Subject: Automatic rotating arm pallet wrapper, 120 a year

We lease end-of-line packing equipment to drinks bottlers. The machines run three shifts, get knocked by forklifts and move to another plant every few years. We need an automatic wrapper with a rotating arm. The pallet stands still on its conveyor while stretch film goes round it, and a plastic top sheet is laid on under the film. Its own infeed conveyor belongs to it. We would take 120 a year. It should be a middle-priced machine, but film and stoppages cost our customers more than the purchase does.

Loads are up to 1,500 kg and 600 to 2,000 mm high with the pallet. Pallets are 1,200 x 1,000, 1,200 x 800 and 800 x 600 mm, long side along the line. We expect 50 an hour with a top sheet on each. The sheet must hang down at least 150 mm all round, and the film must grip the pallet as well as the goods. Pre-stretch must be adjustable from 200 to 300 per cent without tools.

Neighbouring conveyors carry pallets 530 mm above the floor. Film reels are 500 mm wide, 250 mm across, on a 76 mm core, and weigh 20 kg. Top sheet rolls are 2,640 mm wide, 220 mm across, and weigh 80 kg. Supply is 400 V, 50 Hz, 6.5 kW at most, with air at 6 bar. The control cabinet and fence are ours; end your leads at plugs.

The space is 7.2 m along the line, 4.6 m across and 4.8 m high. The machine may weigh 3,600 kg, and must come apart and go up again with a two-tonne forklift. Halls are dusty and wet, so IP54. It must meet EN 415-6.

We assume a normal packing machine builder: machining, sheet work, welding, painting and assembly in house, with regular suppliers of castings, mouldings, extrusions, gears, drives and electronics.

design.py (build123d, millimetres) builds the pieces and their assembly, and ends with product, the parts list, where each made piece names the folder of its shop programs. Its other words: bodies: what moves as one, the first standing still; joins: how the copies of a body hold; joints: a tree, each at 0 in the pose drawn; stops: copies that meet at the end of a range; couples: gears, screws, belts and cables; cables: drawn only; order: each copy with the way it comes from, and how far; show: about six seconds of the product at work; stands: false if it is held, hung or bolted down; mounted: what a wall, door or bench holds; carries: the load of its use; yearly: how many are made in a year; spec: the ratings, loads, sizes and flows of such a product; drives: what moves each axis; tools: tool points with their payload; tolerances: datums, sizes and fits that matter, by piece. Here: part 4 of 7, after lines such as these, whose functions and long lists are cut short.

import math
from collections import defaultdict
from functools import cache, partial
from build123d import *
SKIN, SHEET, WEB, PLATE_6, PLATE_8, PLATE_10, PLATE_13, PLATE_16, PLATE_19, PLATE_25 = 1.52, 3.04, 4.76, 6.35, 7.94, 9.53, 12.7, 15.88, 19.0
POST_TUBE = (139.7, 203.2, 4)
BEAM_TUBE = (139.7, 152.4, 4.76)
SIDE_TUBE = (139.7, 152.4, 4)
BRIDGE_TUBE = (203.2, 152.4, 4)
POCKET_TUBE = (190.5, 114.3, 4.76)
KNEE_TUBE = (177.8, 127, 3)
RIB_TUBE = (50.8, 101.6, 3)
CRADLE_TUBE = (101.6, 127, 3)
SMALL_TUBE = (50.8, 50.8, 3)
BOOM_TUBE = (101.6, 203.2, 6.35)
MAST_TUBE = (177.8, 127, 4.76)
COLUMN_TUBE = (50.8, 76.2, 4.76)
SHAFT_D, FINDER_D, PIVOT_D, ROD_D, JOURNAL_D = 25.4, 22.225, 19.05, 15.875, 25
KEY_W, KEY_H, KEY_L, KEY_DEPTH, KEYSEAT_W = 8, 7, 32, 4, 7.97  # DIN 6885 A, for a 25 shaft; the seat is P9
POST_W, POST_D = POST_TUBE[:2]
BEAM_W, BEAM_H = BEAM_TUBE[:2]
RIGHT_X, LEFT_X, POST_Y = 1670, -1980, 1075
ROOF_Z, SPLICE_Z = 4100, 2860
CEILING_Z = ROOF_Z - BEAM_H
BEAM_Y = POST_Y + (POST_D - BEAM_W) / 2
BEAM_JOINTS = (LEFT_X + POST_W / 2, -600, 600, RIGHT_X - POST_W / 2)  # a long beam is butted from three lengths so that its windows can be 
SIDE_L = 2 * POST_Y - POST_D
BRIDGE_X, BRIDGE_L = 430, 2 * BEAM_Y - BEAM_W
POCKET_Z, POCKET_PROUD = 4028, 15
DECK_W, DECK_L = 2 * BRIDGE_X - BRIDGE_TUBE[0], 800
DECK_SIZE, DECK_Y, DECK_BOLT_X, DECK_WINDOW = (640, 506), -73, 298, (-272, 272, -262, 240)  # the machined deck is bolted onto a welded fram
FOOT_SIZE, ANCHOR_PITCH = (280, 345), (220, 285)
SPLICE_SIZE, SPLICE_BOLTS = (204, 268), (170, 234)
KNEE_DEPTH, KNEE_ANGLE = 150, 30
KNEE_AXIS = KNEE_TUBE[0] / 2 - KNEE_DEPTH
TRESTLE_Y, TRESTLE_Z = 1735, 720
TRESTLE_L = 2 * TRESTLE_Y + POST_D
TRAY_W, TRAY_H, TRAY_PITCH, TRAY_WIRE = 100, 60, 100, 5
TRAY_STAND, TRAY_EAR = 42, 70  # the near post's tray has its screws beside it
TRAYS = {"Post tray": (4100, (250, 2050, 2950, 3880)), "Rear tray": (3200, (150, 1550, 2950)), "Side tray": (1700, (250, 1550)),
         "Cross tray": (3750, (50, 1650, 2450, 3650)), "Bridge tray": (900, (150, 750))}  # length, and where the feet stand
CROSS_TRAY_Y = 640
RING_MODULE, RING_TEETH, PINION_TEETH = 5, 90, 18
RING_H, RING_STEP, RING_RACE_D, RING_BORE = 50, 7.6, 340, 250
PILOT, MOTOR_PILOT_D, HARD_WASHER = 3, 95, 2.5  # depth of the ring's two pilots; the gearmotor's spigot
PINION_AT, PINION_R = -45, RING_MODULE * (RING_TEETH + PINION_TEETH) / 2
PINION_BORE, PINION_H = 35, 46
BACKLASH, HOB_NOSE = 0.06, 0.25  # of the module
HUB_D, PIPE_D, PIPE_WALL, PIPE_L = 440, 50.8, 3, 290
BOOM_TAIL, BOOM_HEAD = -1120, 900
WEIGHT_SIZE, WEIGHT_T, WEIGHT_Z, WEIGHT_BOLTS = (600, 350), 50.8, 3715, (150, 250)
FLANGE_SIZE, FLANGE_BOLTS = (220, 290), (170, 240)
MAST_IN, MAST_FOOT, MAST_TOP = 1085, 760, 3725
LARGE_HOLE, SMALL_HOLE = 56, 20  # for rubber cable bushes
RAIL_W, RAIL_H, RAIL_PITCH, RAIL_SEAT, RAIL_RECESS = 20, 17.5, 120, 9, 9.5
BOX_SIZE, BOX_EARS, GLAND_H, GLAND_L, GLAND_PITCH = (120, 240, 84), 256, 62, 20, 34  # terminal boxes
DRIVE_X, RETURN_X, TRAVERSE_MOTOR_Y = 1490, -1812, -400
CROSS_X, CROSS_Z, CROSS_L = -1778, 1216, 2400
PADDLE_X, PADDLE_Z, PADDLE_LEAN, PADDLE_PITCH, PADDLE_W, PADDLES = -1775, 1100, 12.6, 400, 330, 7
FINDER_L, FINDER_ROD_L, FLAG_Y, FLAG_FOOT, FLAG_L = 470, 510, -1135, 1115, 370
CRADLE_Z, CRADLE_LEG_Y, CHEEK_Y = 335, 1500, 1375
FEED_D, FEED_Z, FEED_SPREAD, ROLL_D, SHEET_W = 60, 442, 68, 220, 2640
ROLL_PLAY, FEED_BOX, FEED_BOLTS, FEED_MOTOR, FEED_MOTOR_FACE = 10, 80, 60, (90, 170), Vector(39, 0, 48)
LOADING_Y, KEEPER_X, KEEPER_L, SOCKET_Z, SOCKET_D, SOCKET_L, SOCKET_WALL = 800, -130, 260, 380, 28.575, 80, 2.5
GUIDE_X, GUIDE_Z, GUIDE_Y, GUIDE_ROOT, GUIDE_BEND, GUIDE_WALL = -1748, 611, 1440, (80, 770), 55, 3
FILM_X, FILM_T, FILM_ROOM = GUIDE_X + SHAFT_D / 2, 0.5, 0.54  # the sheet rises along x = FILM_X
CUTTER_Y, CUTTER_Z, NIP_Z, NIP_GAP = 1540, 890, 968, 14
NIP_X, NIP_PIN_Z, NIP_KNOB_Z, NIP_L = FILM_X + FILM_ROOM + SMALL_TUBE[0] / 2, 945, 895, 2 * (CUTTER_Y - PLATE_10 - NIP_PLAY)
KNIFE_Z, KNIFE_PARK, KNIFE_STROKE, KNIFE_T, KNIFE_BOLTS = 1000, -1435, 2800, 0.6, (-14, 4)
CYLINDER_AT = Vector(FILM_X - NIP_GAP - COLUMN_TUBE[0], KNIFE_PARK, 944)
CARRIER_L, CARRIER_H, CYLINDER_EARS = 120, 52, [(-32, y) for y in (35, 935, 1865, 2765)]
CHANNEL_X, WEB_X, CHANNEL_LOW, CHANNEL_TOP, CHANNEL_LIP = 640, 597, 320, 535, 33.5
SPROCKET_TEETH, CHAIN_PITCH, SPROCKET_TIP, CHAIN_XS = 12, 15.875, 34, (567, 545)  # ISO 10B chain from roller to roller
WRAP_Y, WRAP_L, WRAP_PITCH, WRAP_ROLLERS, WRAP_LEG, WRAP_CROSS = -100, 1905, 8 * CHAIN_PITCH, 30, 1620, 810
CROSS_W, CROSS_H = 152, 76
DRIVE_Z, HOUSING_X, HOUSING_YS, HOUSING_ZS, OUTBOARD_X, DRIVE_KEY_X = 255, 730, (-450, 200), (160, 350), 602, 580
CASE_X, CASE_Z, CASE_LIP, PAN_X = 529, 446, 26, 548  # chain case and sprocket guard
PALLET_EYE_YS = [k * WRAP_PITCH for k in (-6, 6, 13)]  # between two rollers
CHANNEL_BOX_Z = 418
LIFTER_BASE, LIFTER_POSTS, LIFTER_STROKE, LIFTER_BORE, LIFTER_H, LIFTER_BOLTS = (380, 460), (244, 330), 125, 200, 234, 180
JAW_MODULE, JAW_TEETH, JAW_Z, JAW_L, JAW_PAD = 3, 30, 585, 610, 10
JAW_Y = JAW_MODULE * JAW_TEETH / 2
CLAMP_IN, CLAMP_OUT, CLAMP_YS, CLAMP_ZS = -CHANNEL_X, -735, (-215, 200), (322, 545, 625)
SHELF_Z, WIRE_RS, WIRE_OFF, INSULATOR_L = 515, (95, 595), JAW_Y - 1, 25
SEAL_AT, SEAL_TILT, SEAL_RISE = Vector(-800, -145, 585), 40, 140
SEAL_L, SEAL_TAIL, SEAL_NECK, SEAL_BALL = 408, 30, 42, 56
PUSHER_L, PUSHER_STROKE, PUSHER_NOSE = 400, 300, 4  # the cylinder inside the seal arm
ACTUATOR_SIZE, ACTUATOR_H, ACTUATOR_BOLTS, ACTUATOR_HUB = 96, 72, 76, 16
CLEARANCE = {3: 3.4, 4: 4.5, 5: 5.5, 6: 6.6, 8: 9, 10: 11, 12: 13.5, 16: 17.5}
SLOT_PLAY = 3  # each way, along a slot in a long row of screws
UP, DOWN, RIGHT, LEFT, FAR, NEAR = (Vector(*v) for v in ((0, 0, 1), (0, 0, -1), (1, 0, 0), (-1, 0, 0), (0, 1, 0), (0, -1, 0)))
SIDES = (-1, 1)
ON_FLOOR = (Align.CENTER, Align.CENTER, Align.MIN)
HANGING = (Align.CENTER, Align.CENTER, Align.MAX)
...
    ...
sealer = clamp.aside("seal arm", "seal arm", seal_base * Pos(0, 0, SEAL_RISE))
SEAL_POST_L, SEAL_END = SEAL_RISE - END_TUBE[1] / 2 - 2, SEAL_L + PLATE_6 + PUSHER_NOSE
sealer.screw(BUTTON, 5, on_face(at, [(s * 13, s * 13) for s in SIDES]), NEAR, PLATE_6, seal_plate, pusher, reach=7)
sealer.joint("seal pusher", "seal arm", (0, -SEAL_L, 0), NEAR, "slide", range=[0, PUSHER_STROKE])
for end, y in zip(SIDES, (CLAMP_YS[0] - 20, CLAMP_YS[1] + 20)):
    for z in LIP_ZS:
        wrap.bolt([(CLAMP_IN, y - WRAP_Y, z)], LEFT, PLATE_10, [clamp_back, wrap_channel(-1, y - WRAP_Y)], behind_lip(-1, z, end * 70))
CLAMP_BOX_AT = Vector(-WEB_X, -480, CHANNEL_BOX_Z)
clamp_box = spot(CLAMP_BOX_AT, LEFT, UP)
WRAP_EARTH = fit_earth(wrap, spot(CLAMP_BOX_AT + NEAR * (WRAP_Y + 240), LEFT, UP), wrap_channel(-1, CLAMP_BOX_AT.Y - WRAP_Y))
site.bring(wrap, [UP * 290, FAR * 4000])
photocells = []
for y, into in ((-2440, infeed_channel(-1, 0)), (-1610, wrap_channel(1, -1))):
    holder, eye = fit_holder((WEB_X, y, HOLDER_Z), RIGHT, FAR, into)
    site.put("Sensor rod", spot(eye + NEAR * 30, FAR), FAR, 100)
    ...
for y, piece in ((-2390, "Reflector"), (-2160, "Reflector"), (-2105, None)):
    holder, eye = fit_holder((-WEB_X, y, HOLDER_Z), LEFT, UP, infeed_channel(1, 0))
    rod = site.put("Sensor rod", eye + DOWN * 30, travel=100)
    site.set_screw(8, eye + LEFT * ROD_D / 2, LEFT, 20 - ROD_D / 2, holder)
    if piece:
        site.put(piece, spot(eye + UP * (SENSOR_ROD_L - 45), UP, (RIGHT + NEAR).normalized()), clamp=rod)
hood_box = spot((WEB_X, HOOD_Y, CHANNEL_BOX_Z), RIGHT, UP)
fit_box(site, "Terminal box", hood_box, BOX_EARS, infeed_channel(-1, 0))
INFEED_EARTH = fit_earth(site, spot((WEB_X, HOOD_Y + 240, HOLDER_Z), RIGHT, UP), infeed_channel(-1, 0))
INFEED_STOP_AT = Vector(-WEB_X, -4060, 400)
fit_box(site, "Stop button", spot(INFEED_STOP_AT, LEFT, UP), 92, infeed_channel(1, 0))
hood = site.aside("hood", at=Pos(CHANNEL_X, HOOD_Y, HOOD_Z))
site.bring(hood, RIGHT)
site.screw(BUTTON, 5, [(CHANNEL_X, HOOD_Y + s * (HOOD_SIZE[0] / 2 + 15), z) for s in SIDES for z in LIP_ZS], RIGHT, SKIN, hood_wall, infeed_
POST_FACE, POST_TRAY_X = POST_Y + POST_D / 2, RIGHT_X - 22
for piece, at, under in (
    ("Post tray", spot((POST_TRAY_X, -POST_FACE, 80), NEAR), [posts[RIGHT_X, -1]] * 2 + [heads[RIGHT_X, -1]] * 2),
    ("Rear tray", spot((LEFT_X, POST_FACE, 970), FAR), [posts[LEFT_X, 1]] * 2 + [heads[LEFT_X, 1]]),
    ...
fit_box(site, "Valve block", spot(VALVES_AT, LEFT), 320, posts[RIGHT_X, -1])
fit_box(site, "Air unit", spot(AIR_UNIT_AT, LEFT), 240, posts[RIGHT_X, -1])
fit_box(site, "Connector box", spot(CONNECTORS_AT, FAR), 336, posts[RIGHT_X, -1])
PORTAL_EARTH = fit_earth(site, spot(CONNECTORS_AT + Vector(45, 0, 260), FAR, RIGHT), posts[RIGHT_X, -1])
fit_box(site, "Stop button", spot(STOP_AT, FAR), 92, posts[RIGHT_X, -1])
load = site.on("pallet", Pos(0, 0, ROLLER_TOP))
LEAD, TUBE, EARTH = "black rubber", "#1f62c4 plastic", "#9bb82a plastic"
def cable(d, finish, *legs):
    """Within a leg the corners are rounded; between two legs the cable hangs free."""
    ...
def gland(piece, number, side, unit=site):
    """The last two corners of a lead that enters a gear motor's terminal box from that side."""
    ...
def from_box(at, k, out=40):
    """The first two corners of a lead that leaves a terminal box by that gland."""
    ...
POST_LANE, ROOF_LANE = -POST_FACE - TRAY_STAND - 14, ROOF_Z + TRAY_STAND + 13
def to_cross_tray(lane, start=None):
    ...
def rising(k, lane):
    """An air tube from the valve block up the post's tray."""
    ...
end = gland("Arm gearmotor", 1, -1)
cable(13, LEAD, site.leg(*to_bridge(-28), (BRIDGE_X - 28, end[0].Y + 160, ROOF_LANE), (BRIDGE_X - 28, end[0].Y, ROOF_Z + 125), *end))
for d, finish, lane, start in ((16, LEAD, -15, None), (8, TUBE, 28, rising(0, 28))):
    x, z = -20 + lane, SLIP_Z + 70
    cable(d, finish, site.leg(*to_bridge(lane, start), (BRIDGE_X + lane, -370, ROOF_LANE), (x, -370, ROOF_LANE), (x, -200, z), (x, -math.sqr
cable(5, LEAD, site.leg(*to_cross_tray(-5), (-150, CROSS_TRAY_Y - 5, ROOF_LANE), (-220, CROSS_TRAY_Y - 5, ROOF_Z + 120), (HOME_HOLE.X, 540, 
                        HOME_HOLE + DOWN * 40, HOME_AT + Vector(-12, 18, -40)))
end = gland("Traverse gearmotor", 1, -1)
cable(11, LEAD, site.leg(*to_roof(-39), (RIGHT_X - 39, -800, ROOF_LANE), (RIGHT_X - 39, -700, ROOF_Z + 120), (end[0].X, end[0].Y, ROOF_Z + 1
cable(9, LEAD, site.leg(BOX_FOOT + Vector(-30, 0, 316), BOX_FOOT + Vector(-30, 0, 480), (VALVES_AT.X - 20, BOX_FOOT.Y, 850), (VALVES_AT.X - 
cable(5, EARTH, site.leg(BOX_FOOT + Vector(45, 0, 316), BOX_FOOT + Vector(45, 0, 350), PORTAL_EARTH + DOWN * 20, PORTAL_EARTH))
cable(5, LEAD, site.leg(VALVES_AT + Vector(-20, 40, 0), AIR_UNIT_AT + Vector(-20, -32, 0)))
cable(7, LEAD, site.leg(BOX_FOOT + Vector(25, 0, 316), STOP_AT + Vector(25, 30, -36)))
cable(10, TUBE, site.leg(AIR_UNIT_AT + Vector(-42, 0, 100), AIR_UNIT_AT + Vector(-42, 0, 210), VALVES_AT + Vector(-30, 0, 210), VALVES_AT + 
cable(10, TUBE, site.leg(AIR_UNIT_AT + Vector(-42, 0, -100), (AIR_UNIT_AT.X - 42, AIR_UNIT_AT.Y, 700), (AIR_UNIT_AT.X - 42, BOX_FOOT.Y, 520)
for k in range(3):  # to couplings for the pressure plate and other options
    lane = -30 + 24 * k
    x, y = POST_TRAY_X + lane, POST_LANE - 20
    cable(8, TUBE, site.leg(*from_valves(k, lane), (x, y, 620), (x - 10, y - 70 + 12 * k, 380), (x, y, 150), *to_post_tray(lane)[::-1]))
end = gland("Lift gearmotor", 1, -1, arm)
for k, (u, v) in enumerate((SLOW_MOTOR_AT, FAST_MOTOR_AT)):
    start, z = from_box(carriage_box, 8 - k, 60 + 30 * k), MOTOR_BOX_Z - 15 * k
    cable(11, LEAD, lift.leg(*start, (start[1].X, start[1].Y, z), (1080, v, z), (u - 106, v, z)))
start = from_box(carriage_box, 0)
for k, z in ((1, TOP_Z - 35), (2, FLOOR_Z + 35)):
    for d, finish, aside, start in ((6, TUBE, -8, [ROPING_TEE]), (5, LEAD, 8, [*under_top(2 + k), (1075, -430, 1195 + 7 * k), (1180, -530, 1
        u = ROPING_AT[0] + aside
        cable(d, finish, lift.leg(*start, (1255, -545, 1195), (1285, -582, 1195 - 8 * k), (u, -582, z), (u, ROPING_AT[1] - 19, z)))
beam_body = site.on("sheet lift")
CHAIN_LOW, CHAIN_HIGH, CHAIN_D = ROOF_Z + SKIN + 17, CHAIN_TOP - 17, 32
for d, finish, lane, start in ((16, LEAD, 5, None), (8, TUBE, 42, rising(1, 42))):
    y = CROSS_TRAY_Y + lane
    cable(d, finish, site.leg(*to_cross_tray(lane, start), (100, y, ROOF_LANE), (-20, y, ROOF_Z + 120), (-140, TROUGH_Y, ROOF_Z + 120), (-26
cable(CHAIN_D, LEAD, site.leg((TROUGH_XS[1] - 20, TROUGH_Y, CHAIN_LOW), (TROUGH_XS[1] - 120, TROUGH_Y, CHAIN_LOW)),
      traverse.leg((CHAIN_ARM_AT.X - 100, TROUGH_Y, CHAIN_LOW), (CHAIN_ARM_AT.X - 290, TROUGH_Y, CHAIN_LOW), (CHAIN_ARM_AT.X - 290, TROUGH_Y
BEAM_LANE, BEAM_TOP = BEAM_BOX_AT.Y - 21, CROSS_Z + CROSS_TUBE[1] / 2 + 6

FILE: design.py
cable(CHAIN_D + 10, LEAD, traverse.leg(DUCT_AT + UP * 40, DUCT_AT + DOWN * 60),
      beam_body.leg((DUCT_AT.X - 30, BEAM_LANE, 1500), (DUCT_AT.X - 50, BEAM_LANE, 1070), (BEAM_BOX_AT.X, BEAM_LANE, 1070), (BEAM_BOX_AT.X, BEAM_LANE, BEAM_BOX_AT.Z - 50)))


def from_beam_box(x, rise):
    return [(BEAM_BOX_AT.X - 25, BEAM_LANE, BEAM_BOX_AT.Z + rise), (x, BEAM_LANE, BEAM_BOX_AT.Z + rise)]


CHAIN_END = Vector(BEAM_BOX_AT.X, BEAM_LANE, BEAM_BOX_AT.Z - 75)
end = gland("Climbing gearmotor", 1, 1)
cable(11, LEAD, beam_body.leg(CHAIN_END + UP * 12, (end[0].X, BEAM_LANE, CHAIN_END.Z + 12), *end))
x = CROSS_X + 18
cable(5, LEAD, beam_body.leg(*from_beam_box(x, -20), (x, BEAM_LANE, BEAM_TOP), (x, 40 - CROSS_L / 2, BEAM_TOP), (FINDER_AT.X + 40, 8 - CROSS_L / 2, BEAM_TOP), FINDER_AT + Vector(40, 0, 400), FINDER_AT + Vector(40, 0, 180)))
for d, finish, x, start in ((8, TUBE, CROSS_X - 18, [CHAIN_END, (CROSS_X - 18, BEAM_LANE, CHAIN_END.Z)]), (5, LEAD, CROSS_X, from_beam_box(CROSS_X, 0))):
    port_y, port_z = GRIP_FACE + 36, PADDLE_Z + ACTUATOR_SIZE / 2 - 1
    cable(d, finish, beam_body.leg(*start, (x, BEAM_LANE, BEAM_TOP), (x, 80 - CROSS_L / 2, BEAM_TOP), (x, -CROSS_L / 2, BEAM_TOP + 24), (x, -CROSS_L / 2 - 40, BEAM_TOP + 24), (x, -port_y, BEAM_TOP), (x, -port_y, port_z)))
    cable(d, finish, beam_body.leg(*start, (x, port_y, CHAIN_END.Z), (x, port_y, port_z)))

# Down the rear post to the trestle's box: trolley sensors, feed motor, cutter, nip strip, home sensor and stop button
REAR_LANE, TRESTLE_TOP, TRESTLE_SIDE = POST_FACE + TRAY_STAND + 14, TRESTLE_BOX_AT.Z + GLAND_H, LEFT_X + POST_W / 2 + 4
TRESTLE_LANE = TRESTLE_BOX_AT.Z - 16


def to_rear_tray(lane, x, start=None):
    y = CROSS_TRAY_Y + lane
    return [*to_cross_tray(lane, start), (LEFT_X + 200, y, ROOF_LANE), (x, y, ROOF_Z + 125), (x, REAR_LANE, ROOF_Z + 125)]


def into_trestle_box(k):
    return from_box(trestle_box, k, TRESTLE_BOX_AT.Y - BOX_SIZE[1] / 2 - GLAND_L - REAR_LANE)[::-1]


cable(18, LEAD, site.leg(*to_rear_tray(18, LEFT_X + 30), *into_trestle_box(9)))
y, z = BEAM_Y + BEAM_W / 2 + 5, CEILING_Z + 12  # under the fork pockets' rims
near, far = ([at + Vector(-11, 5, 0), (at.X - 50, y, at.Z), (at.X - 50, y, z)] for at in TROLLEY_LIMITS_AT)
cable(5, LEAD, site.leg(*far, (TRESTLE_SIDE, y, z), (TRESTLE_SIDE, REAR_LANE + 70, z), (LEFT_X - 30, REAR_LANE + 70, z), (LEFT_X - 30, REAR_LANE, z - 150), *into_trestle_box(10)))
cable(5, LEAD, site.leg(*near, (TRESTLE_SIDE + 60, y, z)))
d, length = FEED_MOTOR
start, end = from_box(trestle_box, 0), (feed_motor_at * Pos(FEED_MOTOR_FACE + Vector(0.38 * length, 2 - 0.28 * d, d / 2 + 16))).position
cable(9, LEAD, site.leg(*start, (start[1].X, start[1].Y, 680), end + UP * 100, end))
AIR_TEE = Vector(LEFT_X, REAR_LANE, 1040)
CUTTER_TEE, CYLINDER_END = Vector(LEFT_X + 105, 1515, 985), CYLINDER_AT + Vector(-25, KNIFE_STROKE + CARRIER_L / 2 + 39, 0)
cable(8, TUBE, site.leg(AIR_TEE, (LEFT_X, 1305, CUTTER_TEE.Z), (CUTTER_TEE.X, 1305, CUTTER_TEE.Z), CUTTER_TEE))
for d, finish, rise, start in ((5, LEAD, -10, from_box(trestle_box, 2, 25)), (8, TUBE, 10, [CUTTER_TEE])):
    cable(d, finish, site.leg(*start, CYLINDER_END + Vector(0, 51, rise), CYLINDER_END + UP * rise))
for d, finish, rise, start in ((5, LEAD, -4, [*from_box(trestle_box, 3, 25), CUTTER_TEE + NEAR * 25]), (6, TUBE, 4, [CUTTER_TEE])):
    x, y, z = FILM_X - NIP_GAP / 2, CUTTER_TEE.Y - 8 * (rise < 0), NIP_STRIP_Z + rise
    cable(d, finish, site.leg(*start, (x, y, CUTTER_TEE.Z), (x, y, z), (x, SHEET_W / 2 - 2, z)))
eye = SHEET_EYE_AT + Vector(25, 0, 8)
cable(5, LEAD, site.leg(*from_box(trestle_box, 4, 25), (eye.X + 10, 1380, TRESTLE_LANE), eye + UP * 60, eye))
cable(5, LEAD, site.leg(*from_box(trestle_box, 5, 25), (TRESTLE_SIDE, 1300, TRESTLE_LANE), (TRESTLE_SIDE, FLAG_Y, TRESTLE_LANE), SHEET_HOME_AT + Vector(4, 0, -18)))
x, y, z = TRESTLE_SIDE + 2, POST_D / 2 + 30 - POST_Y, TRESTLE_LANE - 10
cable(7, LEAD, site.leg(*from_box(trestle_box, 6, 25), (x, 1280, z), (x, y, z), (x, y, z + 55), (ROLL_STOP_AT.X - 30, y, z + 55), ROLL_STOP_AT + Vector(-30, 22, -200), ROLL_STOP_AT + Vector(-30, 22, -34)))

# Conveyors: down the trestle's rear leg, across the floor, and along under the channels
UNDER_X, UNDER_Z = 350, CHANNEL_LOW - CROSS_H - 14


def across_floor(y, z):
    x = y - TRESTLE_Y - UNDER_X
    return [(TRESTLE_SIDE + 6, y, z), (TRESTLE_SIDE + 6, y, 80), (LEFT_X + 200, y, 8), (x, y, 8), (x, y, UNDER_Z)]


def under_box(at, k, x):
    """From a gland in a conveyor box's row down, in under the channel, and to the lane at x."""
    start = from_box(at, k, CHANNEL_BOX_Z - BOX_SIZE[0] / 2 - GLAND_L - CHANNEL_LOW + 22)
    mouth = start[1]
    inside = math.copysign(PAN_X - 60, mouth.X)
    return [*start, (inside, mouth.Y, mouth.Z), (inside - math.copysign(50, inside), mouth.Y, UNDER_Z), (x, mouth.Y, UNDER_Z)]


start = from_box(trestle_box, 8, TRESTLE_Y - TRESTLE_BOX_AT.Y - BOX_SIZE[1] / 2 - GLAND_L)
cable(16, LEAD, site.leg(*start, *across_floor(TRESTLE_Y, TRESTLE_TOP), *under_box(hood_box, 0, -UNDER_X)[::-1]))
cable(12, LEAD, site.leg(*under_box(hood_box, 1, 16 - UNDER_X), *under_box(clamp_box, 0, 16 - UNDER_X)[::-1]))
for k, eye in enumerate(photocells):
    x, y = UNDER_X - 14 - 8 * k, eye.Y - 120
    cable(5, LEAD, site.leg(eye + Vector(0, -30, -90), eye + Vector(0, -30, -260), (eye.X - 10, y + 40, 170), (CHANNEL_X, y + 60, UNDER_Z), (x, y + 60, UNDER_Z), *under_box(hood_box, 2 + k, x)[::-1]))
end = gland("Conveyor gearmotor", 2, -1)
cable(10, LEAD, site.leg(*under_box(hood_box, 4, UNDER_X), (UNDER_X, -800, UNDER_Z), (PAN_X - 30, end[0].Y, 140), (HOUSING_X + 60, end[0].Y, 140), *end))
end = gland("Conveyor gearmotor", 1, -1)
cable(10, LEAD, site.leg(*under_box(hood_box, 5, 60 - UNDER_X), (30 - PAN_X, end[0].Y, 140), (-HOUSING_X - 60, end[0].Y, 140), *end))
x, y = -CHANNEL_X - 8, INFEED_STOP_AT.Y
cable(7, LEAD, site.leg(*under_box(hood_box, 6, 90 - UNDER_X), (90 - UNDER_X, y, UNDER_Z), (x, y, UNDER_Z), (x, y, INFEED_STOP_AT.Z - 34)))
cable(5, EARTH, site.leg(*from_box(hood_box, 7, 25), INFEED_EARTH + NEAR * 25, INFEED_EARTH))
cable(5, EARTH, site.leg(*from_box(clamp_box, 7, 25), WRAP_EARTH + FAR * 25, WRAP_EARTH))
for k, (eye_y, side) in enumerate(zip(PALLET_EYE_YS, (1, -1, 1))):
    eye, x = Vector(0, WRAP_Y + eye_y, CHANNEL_LOW + 20), 40 + 8 * k - UNDER_X
    y = eye.Y + side * 60
    cable(5, LEAD, site.leg(eye + FAR * side * 9, (0, y, eye.Z), (0, y, UNDER_Z), (x, y, UNDER_Z), *under_box(clamp_box, 1 + k, x)[::-1]))

# One air main comes the same way, to the lifter's valve and the clamp
AIR_LANE, VALVE_FACE = -UNDER_X - 16, LIFTER_VALVE_AT + Vector(-25, 43, 0)
x, y, z = LEFT_X - BOX_SIZE[0] / 2 - 9, TRESTLE_Y - 16, TRESTLE_BOX_AT.Z + 8
cable(12, TUBE, site.leg(*to_rear_tray(35, LEFT_X, rising(2, 35)), (LEFT_X, REAR_LANE, z), (x, 1330, z), (x, y, z + 40), *across_floor(y, z + 40),
                         (AIR_LANE, VALVE_FACE.Y - 160, UNDER_Z), (VALVE_FACE.X, VALVE_FACE.Y - 160, UNDER_Z + 15), VALVE_FACE + Vector(0, -86, -15)))
cable(5, LEAD, site.leg(*under_box(clamp_box, 4, 64 - UNDER_X), (64 - UNDER_X, VALVE_FACE.Y + 50, UNDER_Z), VALVE_FACE + Vector(10, 50, 18), VALVE_FACE + Vector(10, 0, 18)))
for k, z in enumerate((PLATE_13 + 28, PLATE_13 + LIFTER_H - 20)):
    port, x = VALVE_FACE + Vector(8 - 20 * k, 0, -15), 20 * k - 10
    y = port.Y + 110 - 20 * k
    cable(12, TUBE, site.leg(port, (port.X, y, port.Z), (x, y + 60, UNDER_Z - 3), (x, -330, UNDER_Z - 3), (x, -200, z), (x, -LIFTER_BORE / 2 - 6, z)))
cable(4, LEAD, site.leg(VALVE_FACE + Vector(-12, 0, 18), VALVE_FACE + Vector(-12, 70, 18), (40, VALVE_FACE.Y + 150, UNDER_Z), (40, -LIFTER_BORE / 2 + 2, UNDER_Z)))  # reed switches

# Clamp: both actuators, the seal head with its cylinder, and the hot wire with its return along the jaw
CLAMP_TEE = Vector(-CHANNEL_X - 70, -310, 400)
cable(8, TUBE, site.leg((AIR_LANE, CLAMP_TEE.Y, UNDER_Z), (CLAMP_TEE.X, CLAMP_TEE.Y, UNDER_Z), CLAMP_TEE))
for d, finish, s in ((8, TUBE, -1), (5, LEAD, 1)):
    seal_port = (seal_base * Pos(s * 20, 1 - ACTUATOR_SIZE / 2, 36)).position
    for k, ((x, y, z), beside) in enumerate((((CLAMP_OUT - 36, JAW_Y + ACTUATOR_SIZE / 2 - 1, JAW_Z + s * 20), 170 + 8 * s), (seal_port, -245))):
        start = from_box(clamp_box, 9 + k) if s > 0 else [CLAMP_TEE]
        low = start[-1].Z
        cable(d, finish, site.leg(*start, (x, start[-1].Y, low), (x, beside, low), (x, beside, z), (x, y, z)))
for d, finish, s, start in ((6, TUBE, -1, [CLAMP_TEE]), (5, LEAD, 1, from_box(clamp_box, 8, 30))):
    x = -900 + 8 * s
    cable(d, finish, site.leg(*start, (x, start[-1].Y, start[-1].Z), (x, -60, start[-1].Z), (x, -60, 500)), sealer.leg((s * 8, SEAL_TAIL + 30, 0), (s * 8, PUSHER_L - SEAL_L - 2, 0)))
start = from_box(clamp_box, 6, 50)
cable(7, LEAD, site.leg(*start, (-860, start[1].Y, start[1].Z), (-860, SEAL_AT.Y, CLAMP_BOX_AT.Z), (-860, SEAL_AT.Y, 500)), sealer.leg((-45, 10, 0), (-34, -60, 0), (-34, -250, 0)),
      sealer.on("seal pusher").leg((-34, 50 - SEAL_END, 0), (-34, -SEAL_END, 0), (-19, -SEAL_END - 10, 0)))
# The wire's lead lies along the clamp's back, under the seal arm's path, and crosses to the jaw at its pivot
wired_jaw, JAW_TIE = site.on("counter jaw"), Vector(JAW_X + 6, -JAW_Y - 110, JAW_Z + 10)
JAW_LANE_X, JAW_LANE_Z = CLAMP_IN + 10, CHANNEL_TOP + 10
root, tip = (foot + RIGHT * (INSULATOR_L - 1) for foot in WIRE_FEET)
start = from_box(clamp_box, 5, 70)
cable(7, LEAD, site.leg(*start, (-700, -270, start[1].Z), (-700, -270, JAW_LANE_Z), (JAW_LANE_X, -270, JAW_LANE_Z), (JAW_LANE_X, -JAW_Y, JAW_LANE_Z), (JAW_LANE_X, -JAW_Y, JAW_Z - 15)),
      wired_jaw.leg((JAW_LANE_X, -JAW_Y - 65, JAW_Z + 25), JAW_TIE, root))
cable(3.5, LEAD, wired_jaw.leg(tip, (JAW_X + 4, tip.Y + 40, JAW_Z), (JAW_X + 4, JAW_TIE.Y - 30, JAW_Z), JAW_TIE + Vector(3, 5, 5)))
cable(0.5, "steel", wired_jaw.leg(root, tip))  # nickel-chrome, 2.8 ohm; it is switched on as the seal arm starts, and cuts 4 s later, while the head holds the strand


# ---------------------------------------------------------------- shapes that several pieces share


def bend_radius(thickness):
    return round(1.25 * thickness)


def screw_holes(piece, plate=False):
    """Cuts the holes that the assembly's screws and pins need. Those square to a plate go right through it."""
    sizes = defaultdict(list)
    for at, way, d, depth, _ in holes[piece].values():
        over = 150 if plate and abs(way.Z) > 0.99 else 0
        sizes[d, 2 * over or depth].append(Plane(at + way * over, z_dir=way))
    for (d, depth), planes in sizes.items():
        with Locations(*planes):
            Cylinder(d / 2, depth, align=HANGING, mode=Mode.SUBTRACT)


def slot(width, z0, z1):
    with BuildPart() as part:
        with BuildSketch(Plane.XY.offset(z0)):
            SlotCenterToCenter(2 * SLOT_PLAY, width)
        extrude(amount=z1 - z0)
    return part.part


def screw_slots(piece, screw, along=FAR, recess=None):
    """Draws a long row of clearance holes out into slots; the middle one stays round, and places the piece. recess: width and depth of the heads' pockets."""
    row = sorted((hole for hole in holes[piece].values() if hole[2] == CLEARANCE[screw]), key=lambda hole: hole[0].dot(along))
    depth = max(hole[3] for hole in row)
    del row[len(row) // 2]
    cutters = [slot(CLEARANCE[screw], -depth, 0)] + ([slot(recess[0], 0, recess[1])] if recess else [])
    for cutter in cutters:
        with Locations(*[Plane(at, x_dir=along, z_dir=way) for at, way, *_ in row]):
            add(cutter, mode=Mode.SUBTRACT)


def outline(points, radii=0):
    """A polygon with rounded corners: one radius for all, or one for each."""
    radii = radii if isinstance(radii, (list, tuple)) else [radii] * len(points)
    with BuildSketch() as sketch:
        Polygon(*points, align=None)
        for point, radius in zip(points, radii):
            if radius:
                fillet(sketch.vertices().sort_by_distance((*point, 0))[0], radius)
    return sketch.sketch


def strip(points, thickness, radius=None):
    """The section of a bent sheet that lies to the left of the line through points."""
    radius = radius or bend_radius(thickness)
    line = [Vector(*p) for p in points]
    ways = [(b - a).normalized() for a, b in zip(line, line[1:])]
    left, near, far = [], [], []
    for point, before, after in zip(line, ways[:1] + ways, ways + ways[-1:]):
        mitre = UP.cross(before + after) / (1 + before.dot(after))
        left.append(tuple(point + mitre * thickness)[:2])
        turn = before.cross(after).Z
        near.append(0 if abs(turn) < 1e-9 else radius + thickness * (turn > 0))
        far.append(0 if abs(turn) < 1e-9 else radius + thickness * (turn < 0))
    return outline([*points, *left[::-1]], near + far[::-1])


def tube_section(width, height, wall):
    with BuildSketch() as sketch:
        RectangleRounded(width, height, 2 * wall)
        RectangleRounded(width - 2 * wall, height - 2 * wall, wall, mode=Mode.SUBTRACT)
    return sketch.sketch

def sawn_tube(piece, tube, length):
    with BuildPart() as part:
        extrude(tube_section(*tube), amount=length)
        screw_holes(piece)
    return part.part


def sawn_bar(piece, d, length, wall=0):
    with BuildPart() as part:
        with BuildSketch():
            Circle(d / 2)
            if wall:
                Circle(d / 2 - wall, mode=Mode.SUBTRACT)
        extrude(amount=length)
        screw_holes(piece)
    return part.part


def cut_plate(piece, sketch, thickness, bores=()):
    """A flat plate on z = 0. bores: (x, y, diameter)."""
    with BuildPart() as part:
        extrude(sketch, amount=thickness, dir=UP)
        for x, y, d in bores:
            with Locations((x, y, 0)):
                Cylinder(d / 2, thickness, align=ON_FLOOR, mode=Mode.SUBTRACT)
        screw_holes(piece, plate=True)
    return part.part


def rectangle(x0, x1, y0, y1, radii=3):
    return outline([(x0, y0), (x1, y0), (x1, y1), (x0, y1)], radii)


def centred(width, height, radii=3):
    return rectangle(-width / 2, width / 2, -height / 2, height / 2, radii)


def turned(piece, profile):
    """profile: (radius, z) all round the half section."""
    with BuildPart() as part:
        with BuildSketch(Plane.XZ):
            Polygon(*profile, align=None)
        revolve(axis=Axis.Z)
        screw_holes(piece)
    return part.part


def folded_tray(piece, length, width, depth, thickness, way):
    """A plate with four flanges and open corners; its outer face on z = 0, the flanges toward way (1 up, -1 down)."""
    corner = bend_radius(thickness) + thickness + 0.5
    with BuildPart() as part:
        for plane, across, along in ((Plane.YZ, width, length), (Plane.XZ, length, width)):
            points = [(-across / 2, way * depth), (-across / 2, 0), (across / 2, 0), (across / 2, way * depth)]
            extrude(plane * strip(points[::way], thickness), amount=along / 2 - corner, both=True)
        screw_holes(piece)
    return part.part


def gear_outline(module, teeth, backlash):
    """Hobbed involute teeth of 20 degrees, one of them on +x."""
    pitch_r, pressure, half_pitch = module * teeth / 2, math.radians(20), 180 / teeth
    base_r, tip_r, nose = pitch_r * math.cos(pressure), pitch_r + module, HOB_NOSE * module
    sunk = 1.25 * module - nose
    aside = math.pi * module / 4 + backlash / 2 - sunk * math.tan(pressure) - nose / math.cos(pressure)

    def involute(r):
        roll = math.acos(base_r / r)
        return r, half_pitch / 2 + math.degrees(math.tan(pressure) - pressure - math.tan(roll) + roll - backlash / 2 / pitch_r)

    def root_fillet(normal):
        """Where the hob's rounded corner cuts, when its normal stands at that angle."""
        lead = sunk / math.tan(math.radians(normal))
        x, y = lead + polar(nose, normal)[0], pitch_r - sunk - polar(nose, normal)[1]
        return math.hypot(x, y), half_pitch - math.degrees(math.atan2(x, y) - (lead - aside) / pitch_r)

    root = [root_fillet(normal) for normal in (90, 40, 20)]
    flank = [root[2], involute(0.6 * root[2][0] + 0.4 * tip_r), involute(tip_r)]
    with BuildLine(mode=Mode.PRIVATE) as tooth:
        for side in SIDES:
            for arc in (root, flank):
                ThreePointArc(*(polar(r, side * a) for r, a in arc))
        ThreePointArc(*(polar(tip_r, s * flank[2][1]) for s in (-1, 0, 1)))
        Line(polar(*root[0]), polar(root[0][0], 2 * half_pitch - root[0][1]))
    with BuildSketch() as sketch:
        make_face([edge.rotate(Axis.Z, 360 * k / teeth) for k in range(teeth) for edge in tooth.edges()])
    return sketch.sketch


def toothed(radius, teeth, depth, land, floor):
    """A pulley's or sprocket's outline: land and floor are the shares of a pitch at the tip and at the root."""
    step = 360 / teeth
    shares = ((radius, -land / 2), (radius, land / 2), (radius - depth, (1 - floor) / 2), (radius - depth, (1 + floor) / 2))
    return outline([polar(r, step * (k + share)) for k in range(teeth) for r, share in shares])


def hull(first, second, distance):
    """Two discs, at the origin and along +x, with what lies between them."""
    angle = math.degrees(math.acos((first - second) / distance))
    near = [Vector(polar(first, a)) for a in (angle, 180, -angle)]
    far = [Vector(polar(second, a)) + RIGHT * distance for a in (-angle, 0, angle)]
    with BuildSketch() as sketch:
        with BuildLine():
            ThreePointArc(*near)
            Line(near[2], far[0])
            ThreePointArc(*far)
            Line(far[2], near[0])
        make_face()
    return sketch.sketch


def belt_loop(first, second, distance, back, width):
    """A toothed belt's back, lying on the tips of two pulleys. Its teeth are"""
    with BuildPart() as part:
        extrude(hull(first + back, second + back, distance), amount=width / 2, both=True)
        extrude(hull(first + 0.02, second + 0.02, distance), amount=width, both=True, mode=Mode.SUBTRACT)
    return part.part


def round_corners(points, radius):
    """What a string encloses round equal discs at points, listed anticlockwise."""
    points = [Vector(*p) for p in points]
    normals = [(b - a).normalized().cross(UP) for a, b in zip(points, points[1:] + points[:1])]
    with BuildSketch() as sketch:
        with BuildLine():
            for k, point in enumerate(points):
                before, after = normals[k - 1], normals[k]
                TangentArc(point + before * radius, point + after * radius, tangent=UP.cross(before))
                Line(point + after * radius, points[(k + 1) % len(points)] + after * radius)
        make_face()
    return sketch.sketch


def chain_loop(*sprockets):
    """A roller chain, with its side plates either side of the teeth. Its links are"""
    with BuildPart() as part:
        extrude(round_corners(sprockets, 38.2), amount=7, both=True)
        extrude(round_corners(sprockets, SPROCKET_TIP + 0.02), amount=5, both=True, mode=Mode.SUBTRACT)
        extrude(round_corners(sprockets, 23.2), amount=8, both=True, mode=Mode.SUBTRACT)
    return part.part


def disc(d, z0, z1, mode=Mode.ADD, at=(0, 0)):
    with Locations((*at, z0)):
        Cylinder(d / 2, z1 - z0, align=ON_FLOOR, mode=mode)


def block(x0, x1, y0, y1, z0, z1, mode=Mode.ADD):
    with Locations((x0, y0, z0)):
        Box(x1 - x0, y1 - y0, z1 - z0, align=Align.MIN, mode=mode)


def with_keyseat(shaft, middle, d=JOURNAL_D):
    """A shaft along z, with the seat for its key on +x."""
    with BuildPart() as part:
        add(shaft)
        with BuildSketch(Plane.YZ.offset(d / 2 - KEY_DEPTH)):
            with Locations((0, middle)):
                SlotOverall(KEY_L, KEYSEAT_W, rotation=90)
        extrude(amount=KEY_H, mode=Mode.SUBTRACT)
    return part.part


def timing_pulley(piece, radius, teeth, depth, width, bore, hub=None, key=None, flanges=True):
    """A stock pulley centred on z = 0. hub: (diameter, z0, z1); key: (width, depth in the hub), on +x."""
    with BuildPart() as part:
        extrude(toothed(radius, teeth, depth, 0.35, 0.35), amount=width / 2 + 1, both=True)
        for side in SIDES if flanges else ():
            disc(2 * radius + 6, side * (width / 2 + 1.75) - 0.75, side * (width / 2 + 1.75) + 0.75)
        if hub:
            disc(*hub)
        disc(bore, -100, 100, Mode.SUBTRACT)
        if key:
            block(0, bore / 2 + key[1], -key[0] / 2, key[0] / 2, -100, 100, Mode.SUBTRACT)
        screw_holes(piece)
    return part.part


def axle(piece, d, z0, z1, between):
    """The fixed axle of a bought roller, with a collar beside each end of the roller."""
    with BuildPart() as part:
        disc(d, z0, z1)
        disc(d + 5, between[0] - 3.2, between[0] - 0.2)
        disc(d + 5, between[1] + 0.2, between[1] + 3.2)
        screw_holes(piece)
    return part.part


def shell_profile(d, wall, z0, z1, bore):
    """A roller's tube, with the bearing in each end."""
    r, inner, hole = d / 2, d / 2 - wall, bore / 2 + 0.1
    return [(hole, z0), (r, z0), (r, z1), (hole, z1), (hole, z1 - 16), (inner, z1 - 16), (inner, z0 + 16), (hole, z0 + 16)]


def motor_body(d, length, box_at):
    """A ribbed three-phase motor along z from its face, with its fan cowl, and its terminal box on +x."""
    with BuildPart() as part:
        disc(0.85 * d, 0, 0.12 * length)
        extrude(Plane.XY.offset(0.12 * length) * toothed(d / 2, 20, 0.08 * d, 0.25, 0.55), amount=0.53 * length)
        disc(d, 0.65 * length, length)
        chamfer(part.edges().sort_by(Axis.Z)[-1], 0.09 * d)
        with BuildSketch(Plane.YZ.offset(0.3 * d)):
            with Locations((0, box_at)):
                RectangleRounded(0.56 * d, 0.62 * d, 8)
        extrude(amount=0.2 * d + 36)
    return part.part


def gearmotor(piece):
    """A right-angle gear motor: its flange on z = 0, its output along z, its motor along +x."""
    box, motor_d, motor_l, offset, neck = GEARMOTORS[piece]
    with BuildPart() as part:
        extrude(centred(box, box + 50, 12), amount=GEAR_FLANGE)
        disc(0.8 * box, 0, neck + 1)
        extrude(Plane.XY.offset(neck) * centred(box, box, 0.2 * box), amount=box)
        with Locations(Plane((box / 2 - 8, offset, neck + box / 2), x_dir=UP, z_dir=RIGHT)):
            add(motor_body(motor_d, motor_l, 0.38 * motor_l))
        disc(0.4 * box, 0, neck + box, Mode.SUBTRACT)
        screw_holes(piece)
    return part.part


def gearmotor_output(piece, bore=0, steps=(), key=None):
    """Its output: hollow, or a shaft of steps (diameter, reach) with a key (width, height over the shaft, from, to) on +x."""
    box, *_, neck = GEARMOTORS[piece.removesuffix(" output")]
    end = neck + box + (HOLLOW_HUB if bore else -1)
    with BuildPart() as part:
        disc(0.4 * box - 0.1, 1, end)
        for d, reach in steps:
            disc(d, -reach, 1)
        if key:
            block(0, steps[-1][0] / 2 + key[1], -key[0] / 2, key[0] / 2, -key[3], -key[2])
        if bore:
            disc(bore, 0, end, Mode.SUBTRACT)
        screw_holes(piece)
    return part.part


def eared_box(piece, width, height, depth, pitch):
    """A bought housing on z = 0, with an ear for a screw above and below."""
    with BuildPart() as part:
        extrude(centred(width, height, min(width, height) / 8), amount=depth)
        extrude(centred(min(width - 4, 24), pitch + 12, 4), amount=4)
        screw_holes(piece)
    return part.part


def hex_pillar(piece, across, length, d, stud):
    with BuildPart() as part:
        with BuildSketch():
            RegularPolygon(across / 2, 6, major_radius=False)
        extrude(amount=length)
        disc(d, -stud, 0)
        screw_holes(piece)
    return part.part


def rail_section(play=0):
    half = [(RAIL_W / 2 + play, 0), (RAIL_W / 2 + play, 8 + play), (7.5 + play, 10 + play), (7.5 + play, 12 - play), (RAIL_W / 2 + play, 14 - play), (RAIL_W / 2 + play, RAIL_H + play)]
    return Plane.XZ * outline(half + [(-x, z) for x, z in half[::-1]])


def rail(piece, length):
    """A size 20 guide rail along y, with sunk slots for its screws."""
    with BuildPart() as part:
        extrude(rail_section(), amount=length, dir=FAR)
        for y in rail_holes(length):
            disc(RAIL_RECESS, RAIL_SEAT, RAIL_H, Mode.SUBTRACT, (0, y))
        screw_holes(piece)
        screw_slots(piece, 5, recess=(RAIL_RECESS, RAIL_H - RAIL_SEAT))
    return part.part


def tray(piece, ear=0):
    """Wire-mesh cable tray along y, on its feet."""
    length, feet = TRAYS[piece]
    half, low, high = TRAY_W / 2, TRAY_STAND, TRAY_STAND + TRAY_H
    with BuildPart() as part:
        section = [(-half, high), (-half, low), (half, low), (half, high), (half - TRAY_WIRE, high), (half - TRAY_WIRE, low + TRAY_WIRE), (TRAY_WIRE - half, low + TRAY_WIRE), (TRAY_WIRE - half, high)]
        toe = [(ear + 12, 0), (ear + 12, 3), (30, 3)] if ear else [(30, 0)]
        foot = [(-30, low), (-30, 0), *toe, (30, low), (27, low), (27, 3), (-27, 3), (-27, low)]
        runs = [(side * x, z) for side in SIDES for x, z in ((27.5, low + 2.5), (half - 2.5, low + 30), (half - 2.5, high - 2.5))]
        wires = [extrude(Plane.XZ * Pos(*at) * centred(TRAY_WIRE, TRAY_WIRE, 0), amount=length, dir=FAR, mode=Mode.PRIVATE) for at in runs]
        rib = extrude(Plane.XZ * outline(section), amount=TRAY_WIRE, dir=FAR, mode=Mode.PRIVATE)
        stand = extrude(Plane.XZ * outline(foot), amount=15, both=True, mode=Mode.PRIVATE)
        add(wires + [Pos(0, max(y - TRAY_WIRE, 0), 0) * rib for y in range(0, length + 1, TRAY_PITCH)] + [Pos(0, y, 0) * stand for y in feet])
        screw_holes(piece)
        screw_slots(piece, 5)
    return part.part


@cache
def cap_screw(d, length):
    """ISO 4762."""
    head, key = {3: (5.5, 2.5), 4: (7, 3), 5: (8.5, 4), 6: (10, 5), 8: (13, 6), 10: (16, 8), 12: (18, 10), 16: (24, 14)}[d]
    with BuildPart() as part:
        disc(d, -length, 0)
        disc(head, 0, d)
        with BuildSketch(Plane.XY.offset(d)):
            RegularPolygon(key / 2, 6, major_radius=False)
        extrude(amount=-0.55 * d, mode=Mode.SUBTRACT)
    return part.part


@cache
def button_screw(d, length):
    """ISO 7380."""
    head, key = {4: (7.6, 2.5), 5: (9.5, 3), 6: (10.5, 4), 8: (14, 5), 10: (17.5, 6)}[d]
    with BuildPart() as part:
        with BuildSketch(Plane.XZ):
            Polygon((0, -length), (d / 2, -length), (d / 2, 0), (head / 2, 0), (head / 2, 0.08 * d), (0.44 * head, 0.27 * d), (0.6 * key + 0.2, 0.55 * d), (0, 0.55 * d), align=None)
        revolve(axis=Axis.Z)
        with BuildSketch(Plane.XY.offset(0.55 * d)):
            RegularPolygon(key / 2, 6, major_radius=False)
        extrude(amount=-0.33 * d, mode=Mode.SUBTRACT)
    return part.part


ACROSS_FLATS = {8: 13, 10: 16, 12: 18, 16: 24, 20: 30}


@cache
def hex_bolt(d, length):
    """ISO 4017."""
    with BuildPart() as part:
        with BuildSketch():
            RegularPolygon(ACROSS_FLATS[d] / 2, 6, major_radius=False)
        extrude(amount={8: 5.3, 10: 6.4, 12: 7.5, 16: 10}[d])
        disc(d, -length, 0)
    return part.part


@cache
def nut(d):
    """ISO 4032."""
    with BuildPart() as part:
        with BuildSketch():
            RegularPolygon(ACROSS_FLATS[d] / 2, 6, major_radius=False)
            Circle(d / 2, mode=Mode.SUBTRACT)
        extrude(amount={10: 8.4, 12: 10.8, 16: 14.8, 20: 18}[d])
    return part.part


def washer(d):
    """ISO 7089, 300 HV."""
    return sawn_bar(f"Washer M{d}", 2 * d, HARD_WASHER, (d - 1) / 2)


@cache
def set_screw(d, length):
    """ISO 4026."""
    with BuildPart() as part:
        disc(d, -length, 0)
        chamfer(part.edges().sort_by(Axis.Z)[0], 0.6)
        with BuildSketch():
            RegularPolygon(d / 4, 6, major_radius=False)
        extrude(amount=-0.4 * length, mode=Mode.SUBTRACT)
    return part.part


@cache
def spring_pin(d, length):
    """ISO 8752, centred on its origin."""
    with BuildPart() as part:
        disc(d, -length / 2, length / 2)
        disc(0.6 * d, -length / 2, length / 2, Mode.SUBTRACT)
    return part.part


# ---------------------------------------------------------------- pieces of the portal


def make_foot_plate():
    """Drilled for four M16 anchors."""
    return cut_plate("Foot plate", centred(*FOOT_SIZE, 10), PLATE_19, [(x, y, 18) for x, y in corners(ANCHOR_PITCH)])


def make_post():
    return sawn_tube("Post", POST_TUBE, SPLICE_Z - PLATE_16 - PLATE_19)


def make_short_post():
    return sawn_tube("Short post", POST_TUBE, SPLICE_Z - PLATE_16 - TRESTLE_Z - BEAM_H)


def make_post_head():
    return sawn_tube("Post head", POST_TUBE, ROOF_Z - SPLICE_Z - PLATE_16)


def make_splice_plate():
    """The middle hole vents the post."""
    return cut_plate("Splice plate", centred(*SPLICE_SIZE, 12), PLATE_16, [(0, 0, 80)])


def make_post_cap():
    return cut_plate("Post cap", centred(POST_W - 3, POST_D - 3, 8), SHEET)


def make_beam_cap():
    return cut_plate("Beam cap", centred(BEAM_W - 3, BEAM_H - 3, 8), SHEET, [(0, -50, 6)])


KNEE_MITRES = (90 - KNEE_ANGLE, -KNEE_ANGLE)
KNEE_ENDS = [KNEE_AXIS * math.tan(math.radians(mitre)) for mitre in KNEE_MITRES]


def mitred_tube(tube, ends, mitres):
    """A tube along z between two cuts, each leaning about y."""
    with BuildPart() as part:
        extrude(tube_section(*tube), amount=600, both=True)
        for z, mitre, keep in zip(ends, mitres, (Keep.TOP, Keep.BOTTOM)):
            split(bisect_by=Plane((0, 0, z), z_dir=UP.rotate(Axis.Y, -mitre)), keep=keep)
    return part.part


def make_knee():
    """A wedge sawn from tube: a web and two triangular cheeks."""
    return mitred_tube(KNEE_TUBE, KNEE_ENDS, KNEE_MITRES)


def make_trestle_beam():
    return sawn_tube("Trestle beam", SIDE_TUBE, TRESTLE_L)


def make_trestle_leg():
    return sawn_tube("Trestle leg", POST_TUBE, TRESTLE_Z - PLATE_19)


POCKET_WINDOW, POCKET_CORNER = (POCKET_TUBE[0] + 0.4, POCKET_TUBE[1] + 0.4), 2 * POCKET_TUBE[2] + 0.2
POCKET_PLACES = [side * BRIDGE_X - BEAM_JOINTS[1] for side in SIDES]


def make_pocket_beam():
    """With a window through both walls for each fork pocket."""
    with BuildPart() as part:
        extrude(tube_section(*BEAM_TUBE), amount=BEAM_JOINTS[2] - BEAM_JOINTS[1])
        with BuildSketch(Plane.YZ):
            with Locations(*[(POCKET_Z - BEAM_Z, along) for along in POCKET_PLACES]):
                RectangleRounded(*POCKET_WINDOW[::-1], POCKET_CORNER)
        extrude(amount=BEAM_W, both=True, mode=Mode.SUBTRACT)
        screw_holes("Pocket beam")
    return part.part


def make_left_beam():
    return sawn_tube("Left beam", BEAM_TUBE, BEAM_JOINTS[1] - BEAM_JOINTS[0])


def make_right_beam():
    return sawn_tube("Right beam", BEAM_TUBE, BEAM_JOINTS[3] - BEAM_JOINTS[2])


def make_side_beam():
    return sawn_tube("Side beam", SIDE_TUBE, SIDE_L)


def make_bridge():
    return sawn_tube("Bridge", BRIDGE_TUBE, BRIDGE_L)


def make_fork_pocket():
    return sawn_tube("Fork pocket", POCKET_TUBE, BEAM_W + POCKET_PROUD)


def make_deck_rib():
    return sawn_tube("Deck rib", RIB_TUBE, DECK_W)


def make_deck_frame():
    with BuildSketch() as sketch:
        add(centred(DECK_W, DECK_L))
        add(rectangle(*DECK_WINDOW, 40), mode=Mode.SUBTRACT)
    return cut_plate("Deck frame", sketch.sketch, PLATE_10)


DECK_BORE, PINION_CENTRE = 70, polar(PINION_R, PINION_AT)


def deck_blank(motor_bore):
    sketch = Pos(0, DECK_Y) * centred(*DECK_SIZE, 12)
    return cut_plate("Bearing deck", sketch, PLATE_25, [(0, 0, DECK_BORE), (*PINION_CENTRE, motor_bore), (HOME_HOLE.X, HOME_HOLE.Y, SMALL_HOLE)])


def make_bearing_deck():
    """The recess in its underside is the inner ring's seat and pilot"""
    with BuildPart() as part:
        add(deck_blank(MOTOR_PILOT_D))
        disc(RING_RACE_D, 0, PILOT, Mode.SUBTRACT)
    return part.part


def slotted_lug(x0, x1, half_height):
    """A lug whose shaft drops in from above."""
    slot = SHAFT_D / 2 + 3
    return outline([(x0, -half_height), (x1, -half_height), (x1, half_height), (slot, half_height), (slot, -slot), (-slot, -slot), (-slot, half_height), (x0, half_height)], [4, 4, 4, 4, slot - 1, slot - 1, 4, 4])


def make_shaft_lug():
    return cut_plate("Shaft lug", slotted_lug(-70, RIGHT_X - BEAM_W / 2 - DRIVE_X, 55), PLATE_10)


def make_motor_lug():
    return cut_plate("Motor lug", slotted_lug(-55, RIGHT_X - BEAM_W / 2 - DRIVE_X, 82), PLATE_10)


def make_return_lug():
    root = LEFT_X + BEAM_W / 2 - RETURN_X
    return cut_plate("Return lug", outline([(root, -60), (24, -24), (24, 24), (root, 60)], [0, 15, 15, 0]), PLATE_8)


def make_cradle_beam():
    return sawn_tube("Cradle beam", CRADLE_TUBE, 2 * TRESTLE_Y - POST_D)


def make_cradle_leg():
    return sawn_tube("Cradle leg", SMALL_TUBE, CRADLE_Z - CRADLE_TUBE[1] / 2 - PLATE_6)


def make_cradle_foot():
    return cut_plate("Cradle foot", centred(100, 100, 8), PLATE_6, [(0, 0, 10)])


def make_feed_cheek():
    """The feed roller's journal drops into its slot."""
    reach, slot, low = FEED_SPREAD + 28, SHAFT_D / 2 + 3, FEED_Z - CRADLE_Z - CRADLE_TUBE[1] / 2
    notch = [(FEED_SPREAD + s * slot, y) for s, y in ((1, 88), (1, low - slot), (-1, low - slot), (-1, 88))]
    points = [(-42, 0), (2 * FEED_SPREAD, 0), (2 * FEED_SPREAD, 88), *notch, (15, 88), (-15, 70), (-reach, 70), (-reach, 22)]
    return cut_plate("Feed cheek", outline(points, [0, 14, 14, 4, slot - 1, slot - 1, 4, 10, 10, 10, 10]), PLATE_8)


def make_loading_arm():
    """Its top lies just under the support roller's, and its horn keeps a roll from running off"""
    side, deck, low = -CRADLE_TUBE[0] / 2, FEED_Z + FEED_D / 2 - 4 - CRADLE_Z, 3 - CRADLE_TUBE[1] / 2 + 10
    clear = -FEED_SPREAD - FEED_D / 2 - 6
    points = [(side, low), (side, -low), (clear, -low), (clear, deck), (-300, deck), (-330, deck + 32), (-345, deck + 32), (-345, deck - 28), (-130, low)]
    return cut_plate("Loading arm", outline(points, [0, 0, 10, 4, 20, 5, 5, 10, 30]), PLATE_10)


def make_keeper_socket():
    return sawn_bar("Keeper socket", SOCKET_D, SOCKET_L, SOCKET_WALL)


def make_socket_floor():
    with BuildSketch() as sketch:
        Circle(SOCKET_D / 2 - 0.5)
    return cut_plate("Socket floor", sketch.sketch, SHEET, [(0, 0, 6)])


def make_keeper_peg():
    return sawn_bar("Keeper peg", FINDER_D, KEEPER_L)


def make_cutter_cheek():
    """The nip bar's pin drops into its slot."""
    middle, floor = NIP_X - LEFT_X - POST_W / 2, NIP_PIN_Z - 5 - CUTTER_Z
    slot = [(middle + s * 5.2, y) for s, y in ((1, 82), (1, floor), (-1, floor), (-1, 82))]
    return cut_plate("Cutter cheek", outline([(0, -150), (60, -150), (232, -90), (232, 82), *slot, (70, 82), (0, -30)], [0, 40, 70, 8, 4, 4, 4, 4, 10, 0]), PLATE_8)


def make_cutter_beam():
    return sawn_tube("Cutter beam", COLUMN_TUBE, 2 * CUTTER_Y)


def make_nip_bar():
    return sawn_tube("Nip bar", SMALL_TUBE, NIP_L)


def make_nip_plate():
    half = SMALL_TUBE[0] / 2
    return cut_plate("Nip plate", rectangle(-half, half, NIP_KNOB_Z - 15 - NIP_PIN_Z, NIP_Z - NIP_PIN_Z, 6), PLATE_10, [(0, 0, 10)])


GUIDE_START = LEFT_X + BEAM_W / 2 - GUIDE_X
GUIDE_ARM = [(GUIDE_START, GUIDE_ROOT[1] - GUIDE_Z), (GUIDE_START + GUIDE_ROOT[0], GUIDE_ROOT[1] - GUIDE_Z), (0, 0)]
GUIDE_PATH = [(x, -GUIDE_Y, z) for x, z in GUIDE_ARM] + [(x, GUIDE_Y, z) for x, z in GUIDE_ARM[::-1]]


def make_guide_bar():
    """The sheet runs under it on its way up from the roll."""
    with BuildPart() as part:
        with BuildLine():
            FilletPolyline(*GUIDE_PATH, radius=GUIDE_BEND)
        with BuildSketch(Plane(GUIDE_PATH[0], z_dir=RIGHT)):
            Circle(SHAFT_D / 2)
            Circle(SHAFT_D / 2 - GUIDE_WALL, mode=Mode.SUBTRACT)
        sweep()
    return part.part


# ---------------------------------------------------------------- pieces of the arm


PINION_TIP = RING_MODULE * (PINION_TEETH + 2) / 2


def pinion_profile(stock):
    """stock: what is left in the bore for grinding."""
    bore = PINION_BORE / 2
    return [(bore - stock, 0.5 + stock), (bore + 0.5, 0), (PINION_TIP - 1.5, 0), (PINION_TIP, 1.5), (PINION_TIP, PINION_H - 1.5), (PINION_TIP - 1.5, PINION_H),
            (bore + 1, PINION_H), (bore - stock, PINION_H - 1 - stock)]


PINION_BLANK = pinion_profile(0.15)
PINION_KEY = (10, 3.3)  # DIN 6885


def make_arm_pinion():
    with BuildPart() as part:
        add(turned("Arm pinion", pinion_profile(0)))
        extrude(gear_outline(RING_MODULE, PINION_TEETH, BACKLASH * RING_MODULE), amount=PINION_H, dir=UP, mode=Mode.INTERSECT)
        block(0, PINION_BORE / 2 + PINION_KEY[1], -PINION_KEY[0] / 2, PINION_KEY[0] / 2, 0, PINION_H, Mode.SUBTRACT)
    return part.part


def make_pinion_washer():
    with BuildSketch() as sketch:
        Circle(23)
    return cut_plate("Pinion washer", sketch.sketch, WEB)


def make_boom():
    return sawn_tube("Boom", BOOM_TUBE, BOOM_HEAD - BOOM_TAIL)


def hub_blank():
    with BuildSketch() as sketch:
        Circle(HUB_D / 2)
    return cut_plate("Hub flange", sketch.sketch, PLATE_25, [(0, 0, PIPE_D + 0.3)])


def make_hub_flange():
    """The outer ring's seat and spigot are milled on the loose disc. For welding, its 14 ring holes bolt it to a thick jig ring, on which it cools"""
    with BuildPart() as part:
        add(hub_blank())
        with BuildSketch(Plane.XY.offset(PLATE_25)):
            Circle(HUB_D / 2 + 1)
            Circle(RING_RACE_D / 2, mode=Mode.SUBTRACT)
        extrude(amount=-PILOT, mode=Mode.SUBTRACT)
    return part.part


def make_hub_pipe():
    """Carries the slip ring's rotor, and leads its cables into the boom"""
    return sawn_bar("Hub pipe", PIPE_D, PIPE_L, PIPE_WALL)


def make_hub_gusset():
    return cut_plate("Hub gusset", outline([(0, 0), (0, -190), (22, -190), (125, -20), (125, 0)], [0, 0, 5, 5, 0]), PLATE_10)


def make_tail_flange():
    return cut_plate("Tail flange", rectangle(-100, 100, -150, 170, 20), PLATE_16)


def make_counterweight():
    """An oval of four arcs."""
    a, b, end = WEIGHT_SIZE[0] / 2, WEIGHT_SIZE[1] / 2, 110
    flank = ((a - end) ** 2 + b * b - end * end) / (2 * (b - end))
    meet = Vector(a - end, 0) + Vector(a - end, flank - b).normalized() * end
    with BuildSketch() as sketch:
        with BuildLine():
            for s in SIDES:
                ThreePointArc((s * meet.X, -meet.Y), (s * a, 0), (s * meet.X, meet.Y))
                ThreePointArc((-meet.X, s * meet.Y), (0, s * b), (meet.X, s * meet.Y))
        make_face()
    return cut_plate("Counterweight", sketch.sketch, WEIGHT_T)


def make_boom_flange():
    return cut_plate("Boom flange", centred(*FLANGE_SIZE, 10), PLATE_19, [(0, -30, 70)])


def make_elbow_flange():
    return cut_plate("Elbow flange", centred(*FLANGE_SIZE, 10), PLATE_19, [(0, -30, LARGE_HOLE)])


def make_mast():
    return sawn_tube("Mast", MAST_TUBE, MAST_TOP - MAST_FOOT)
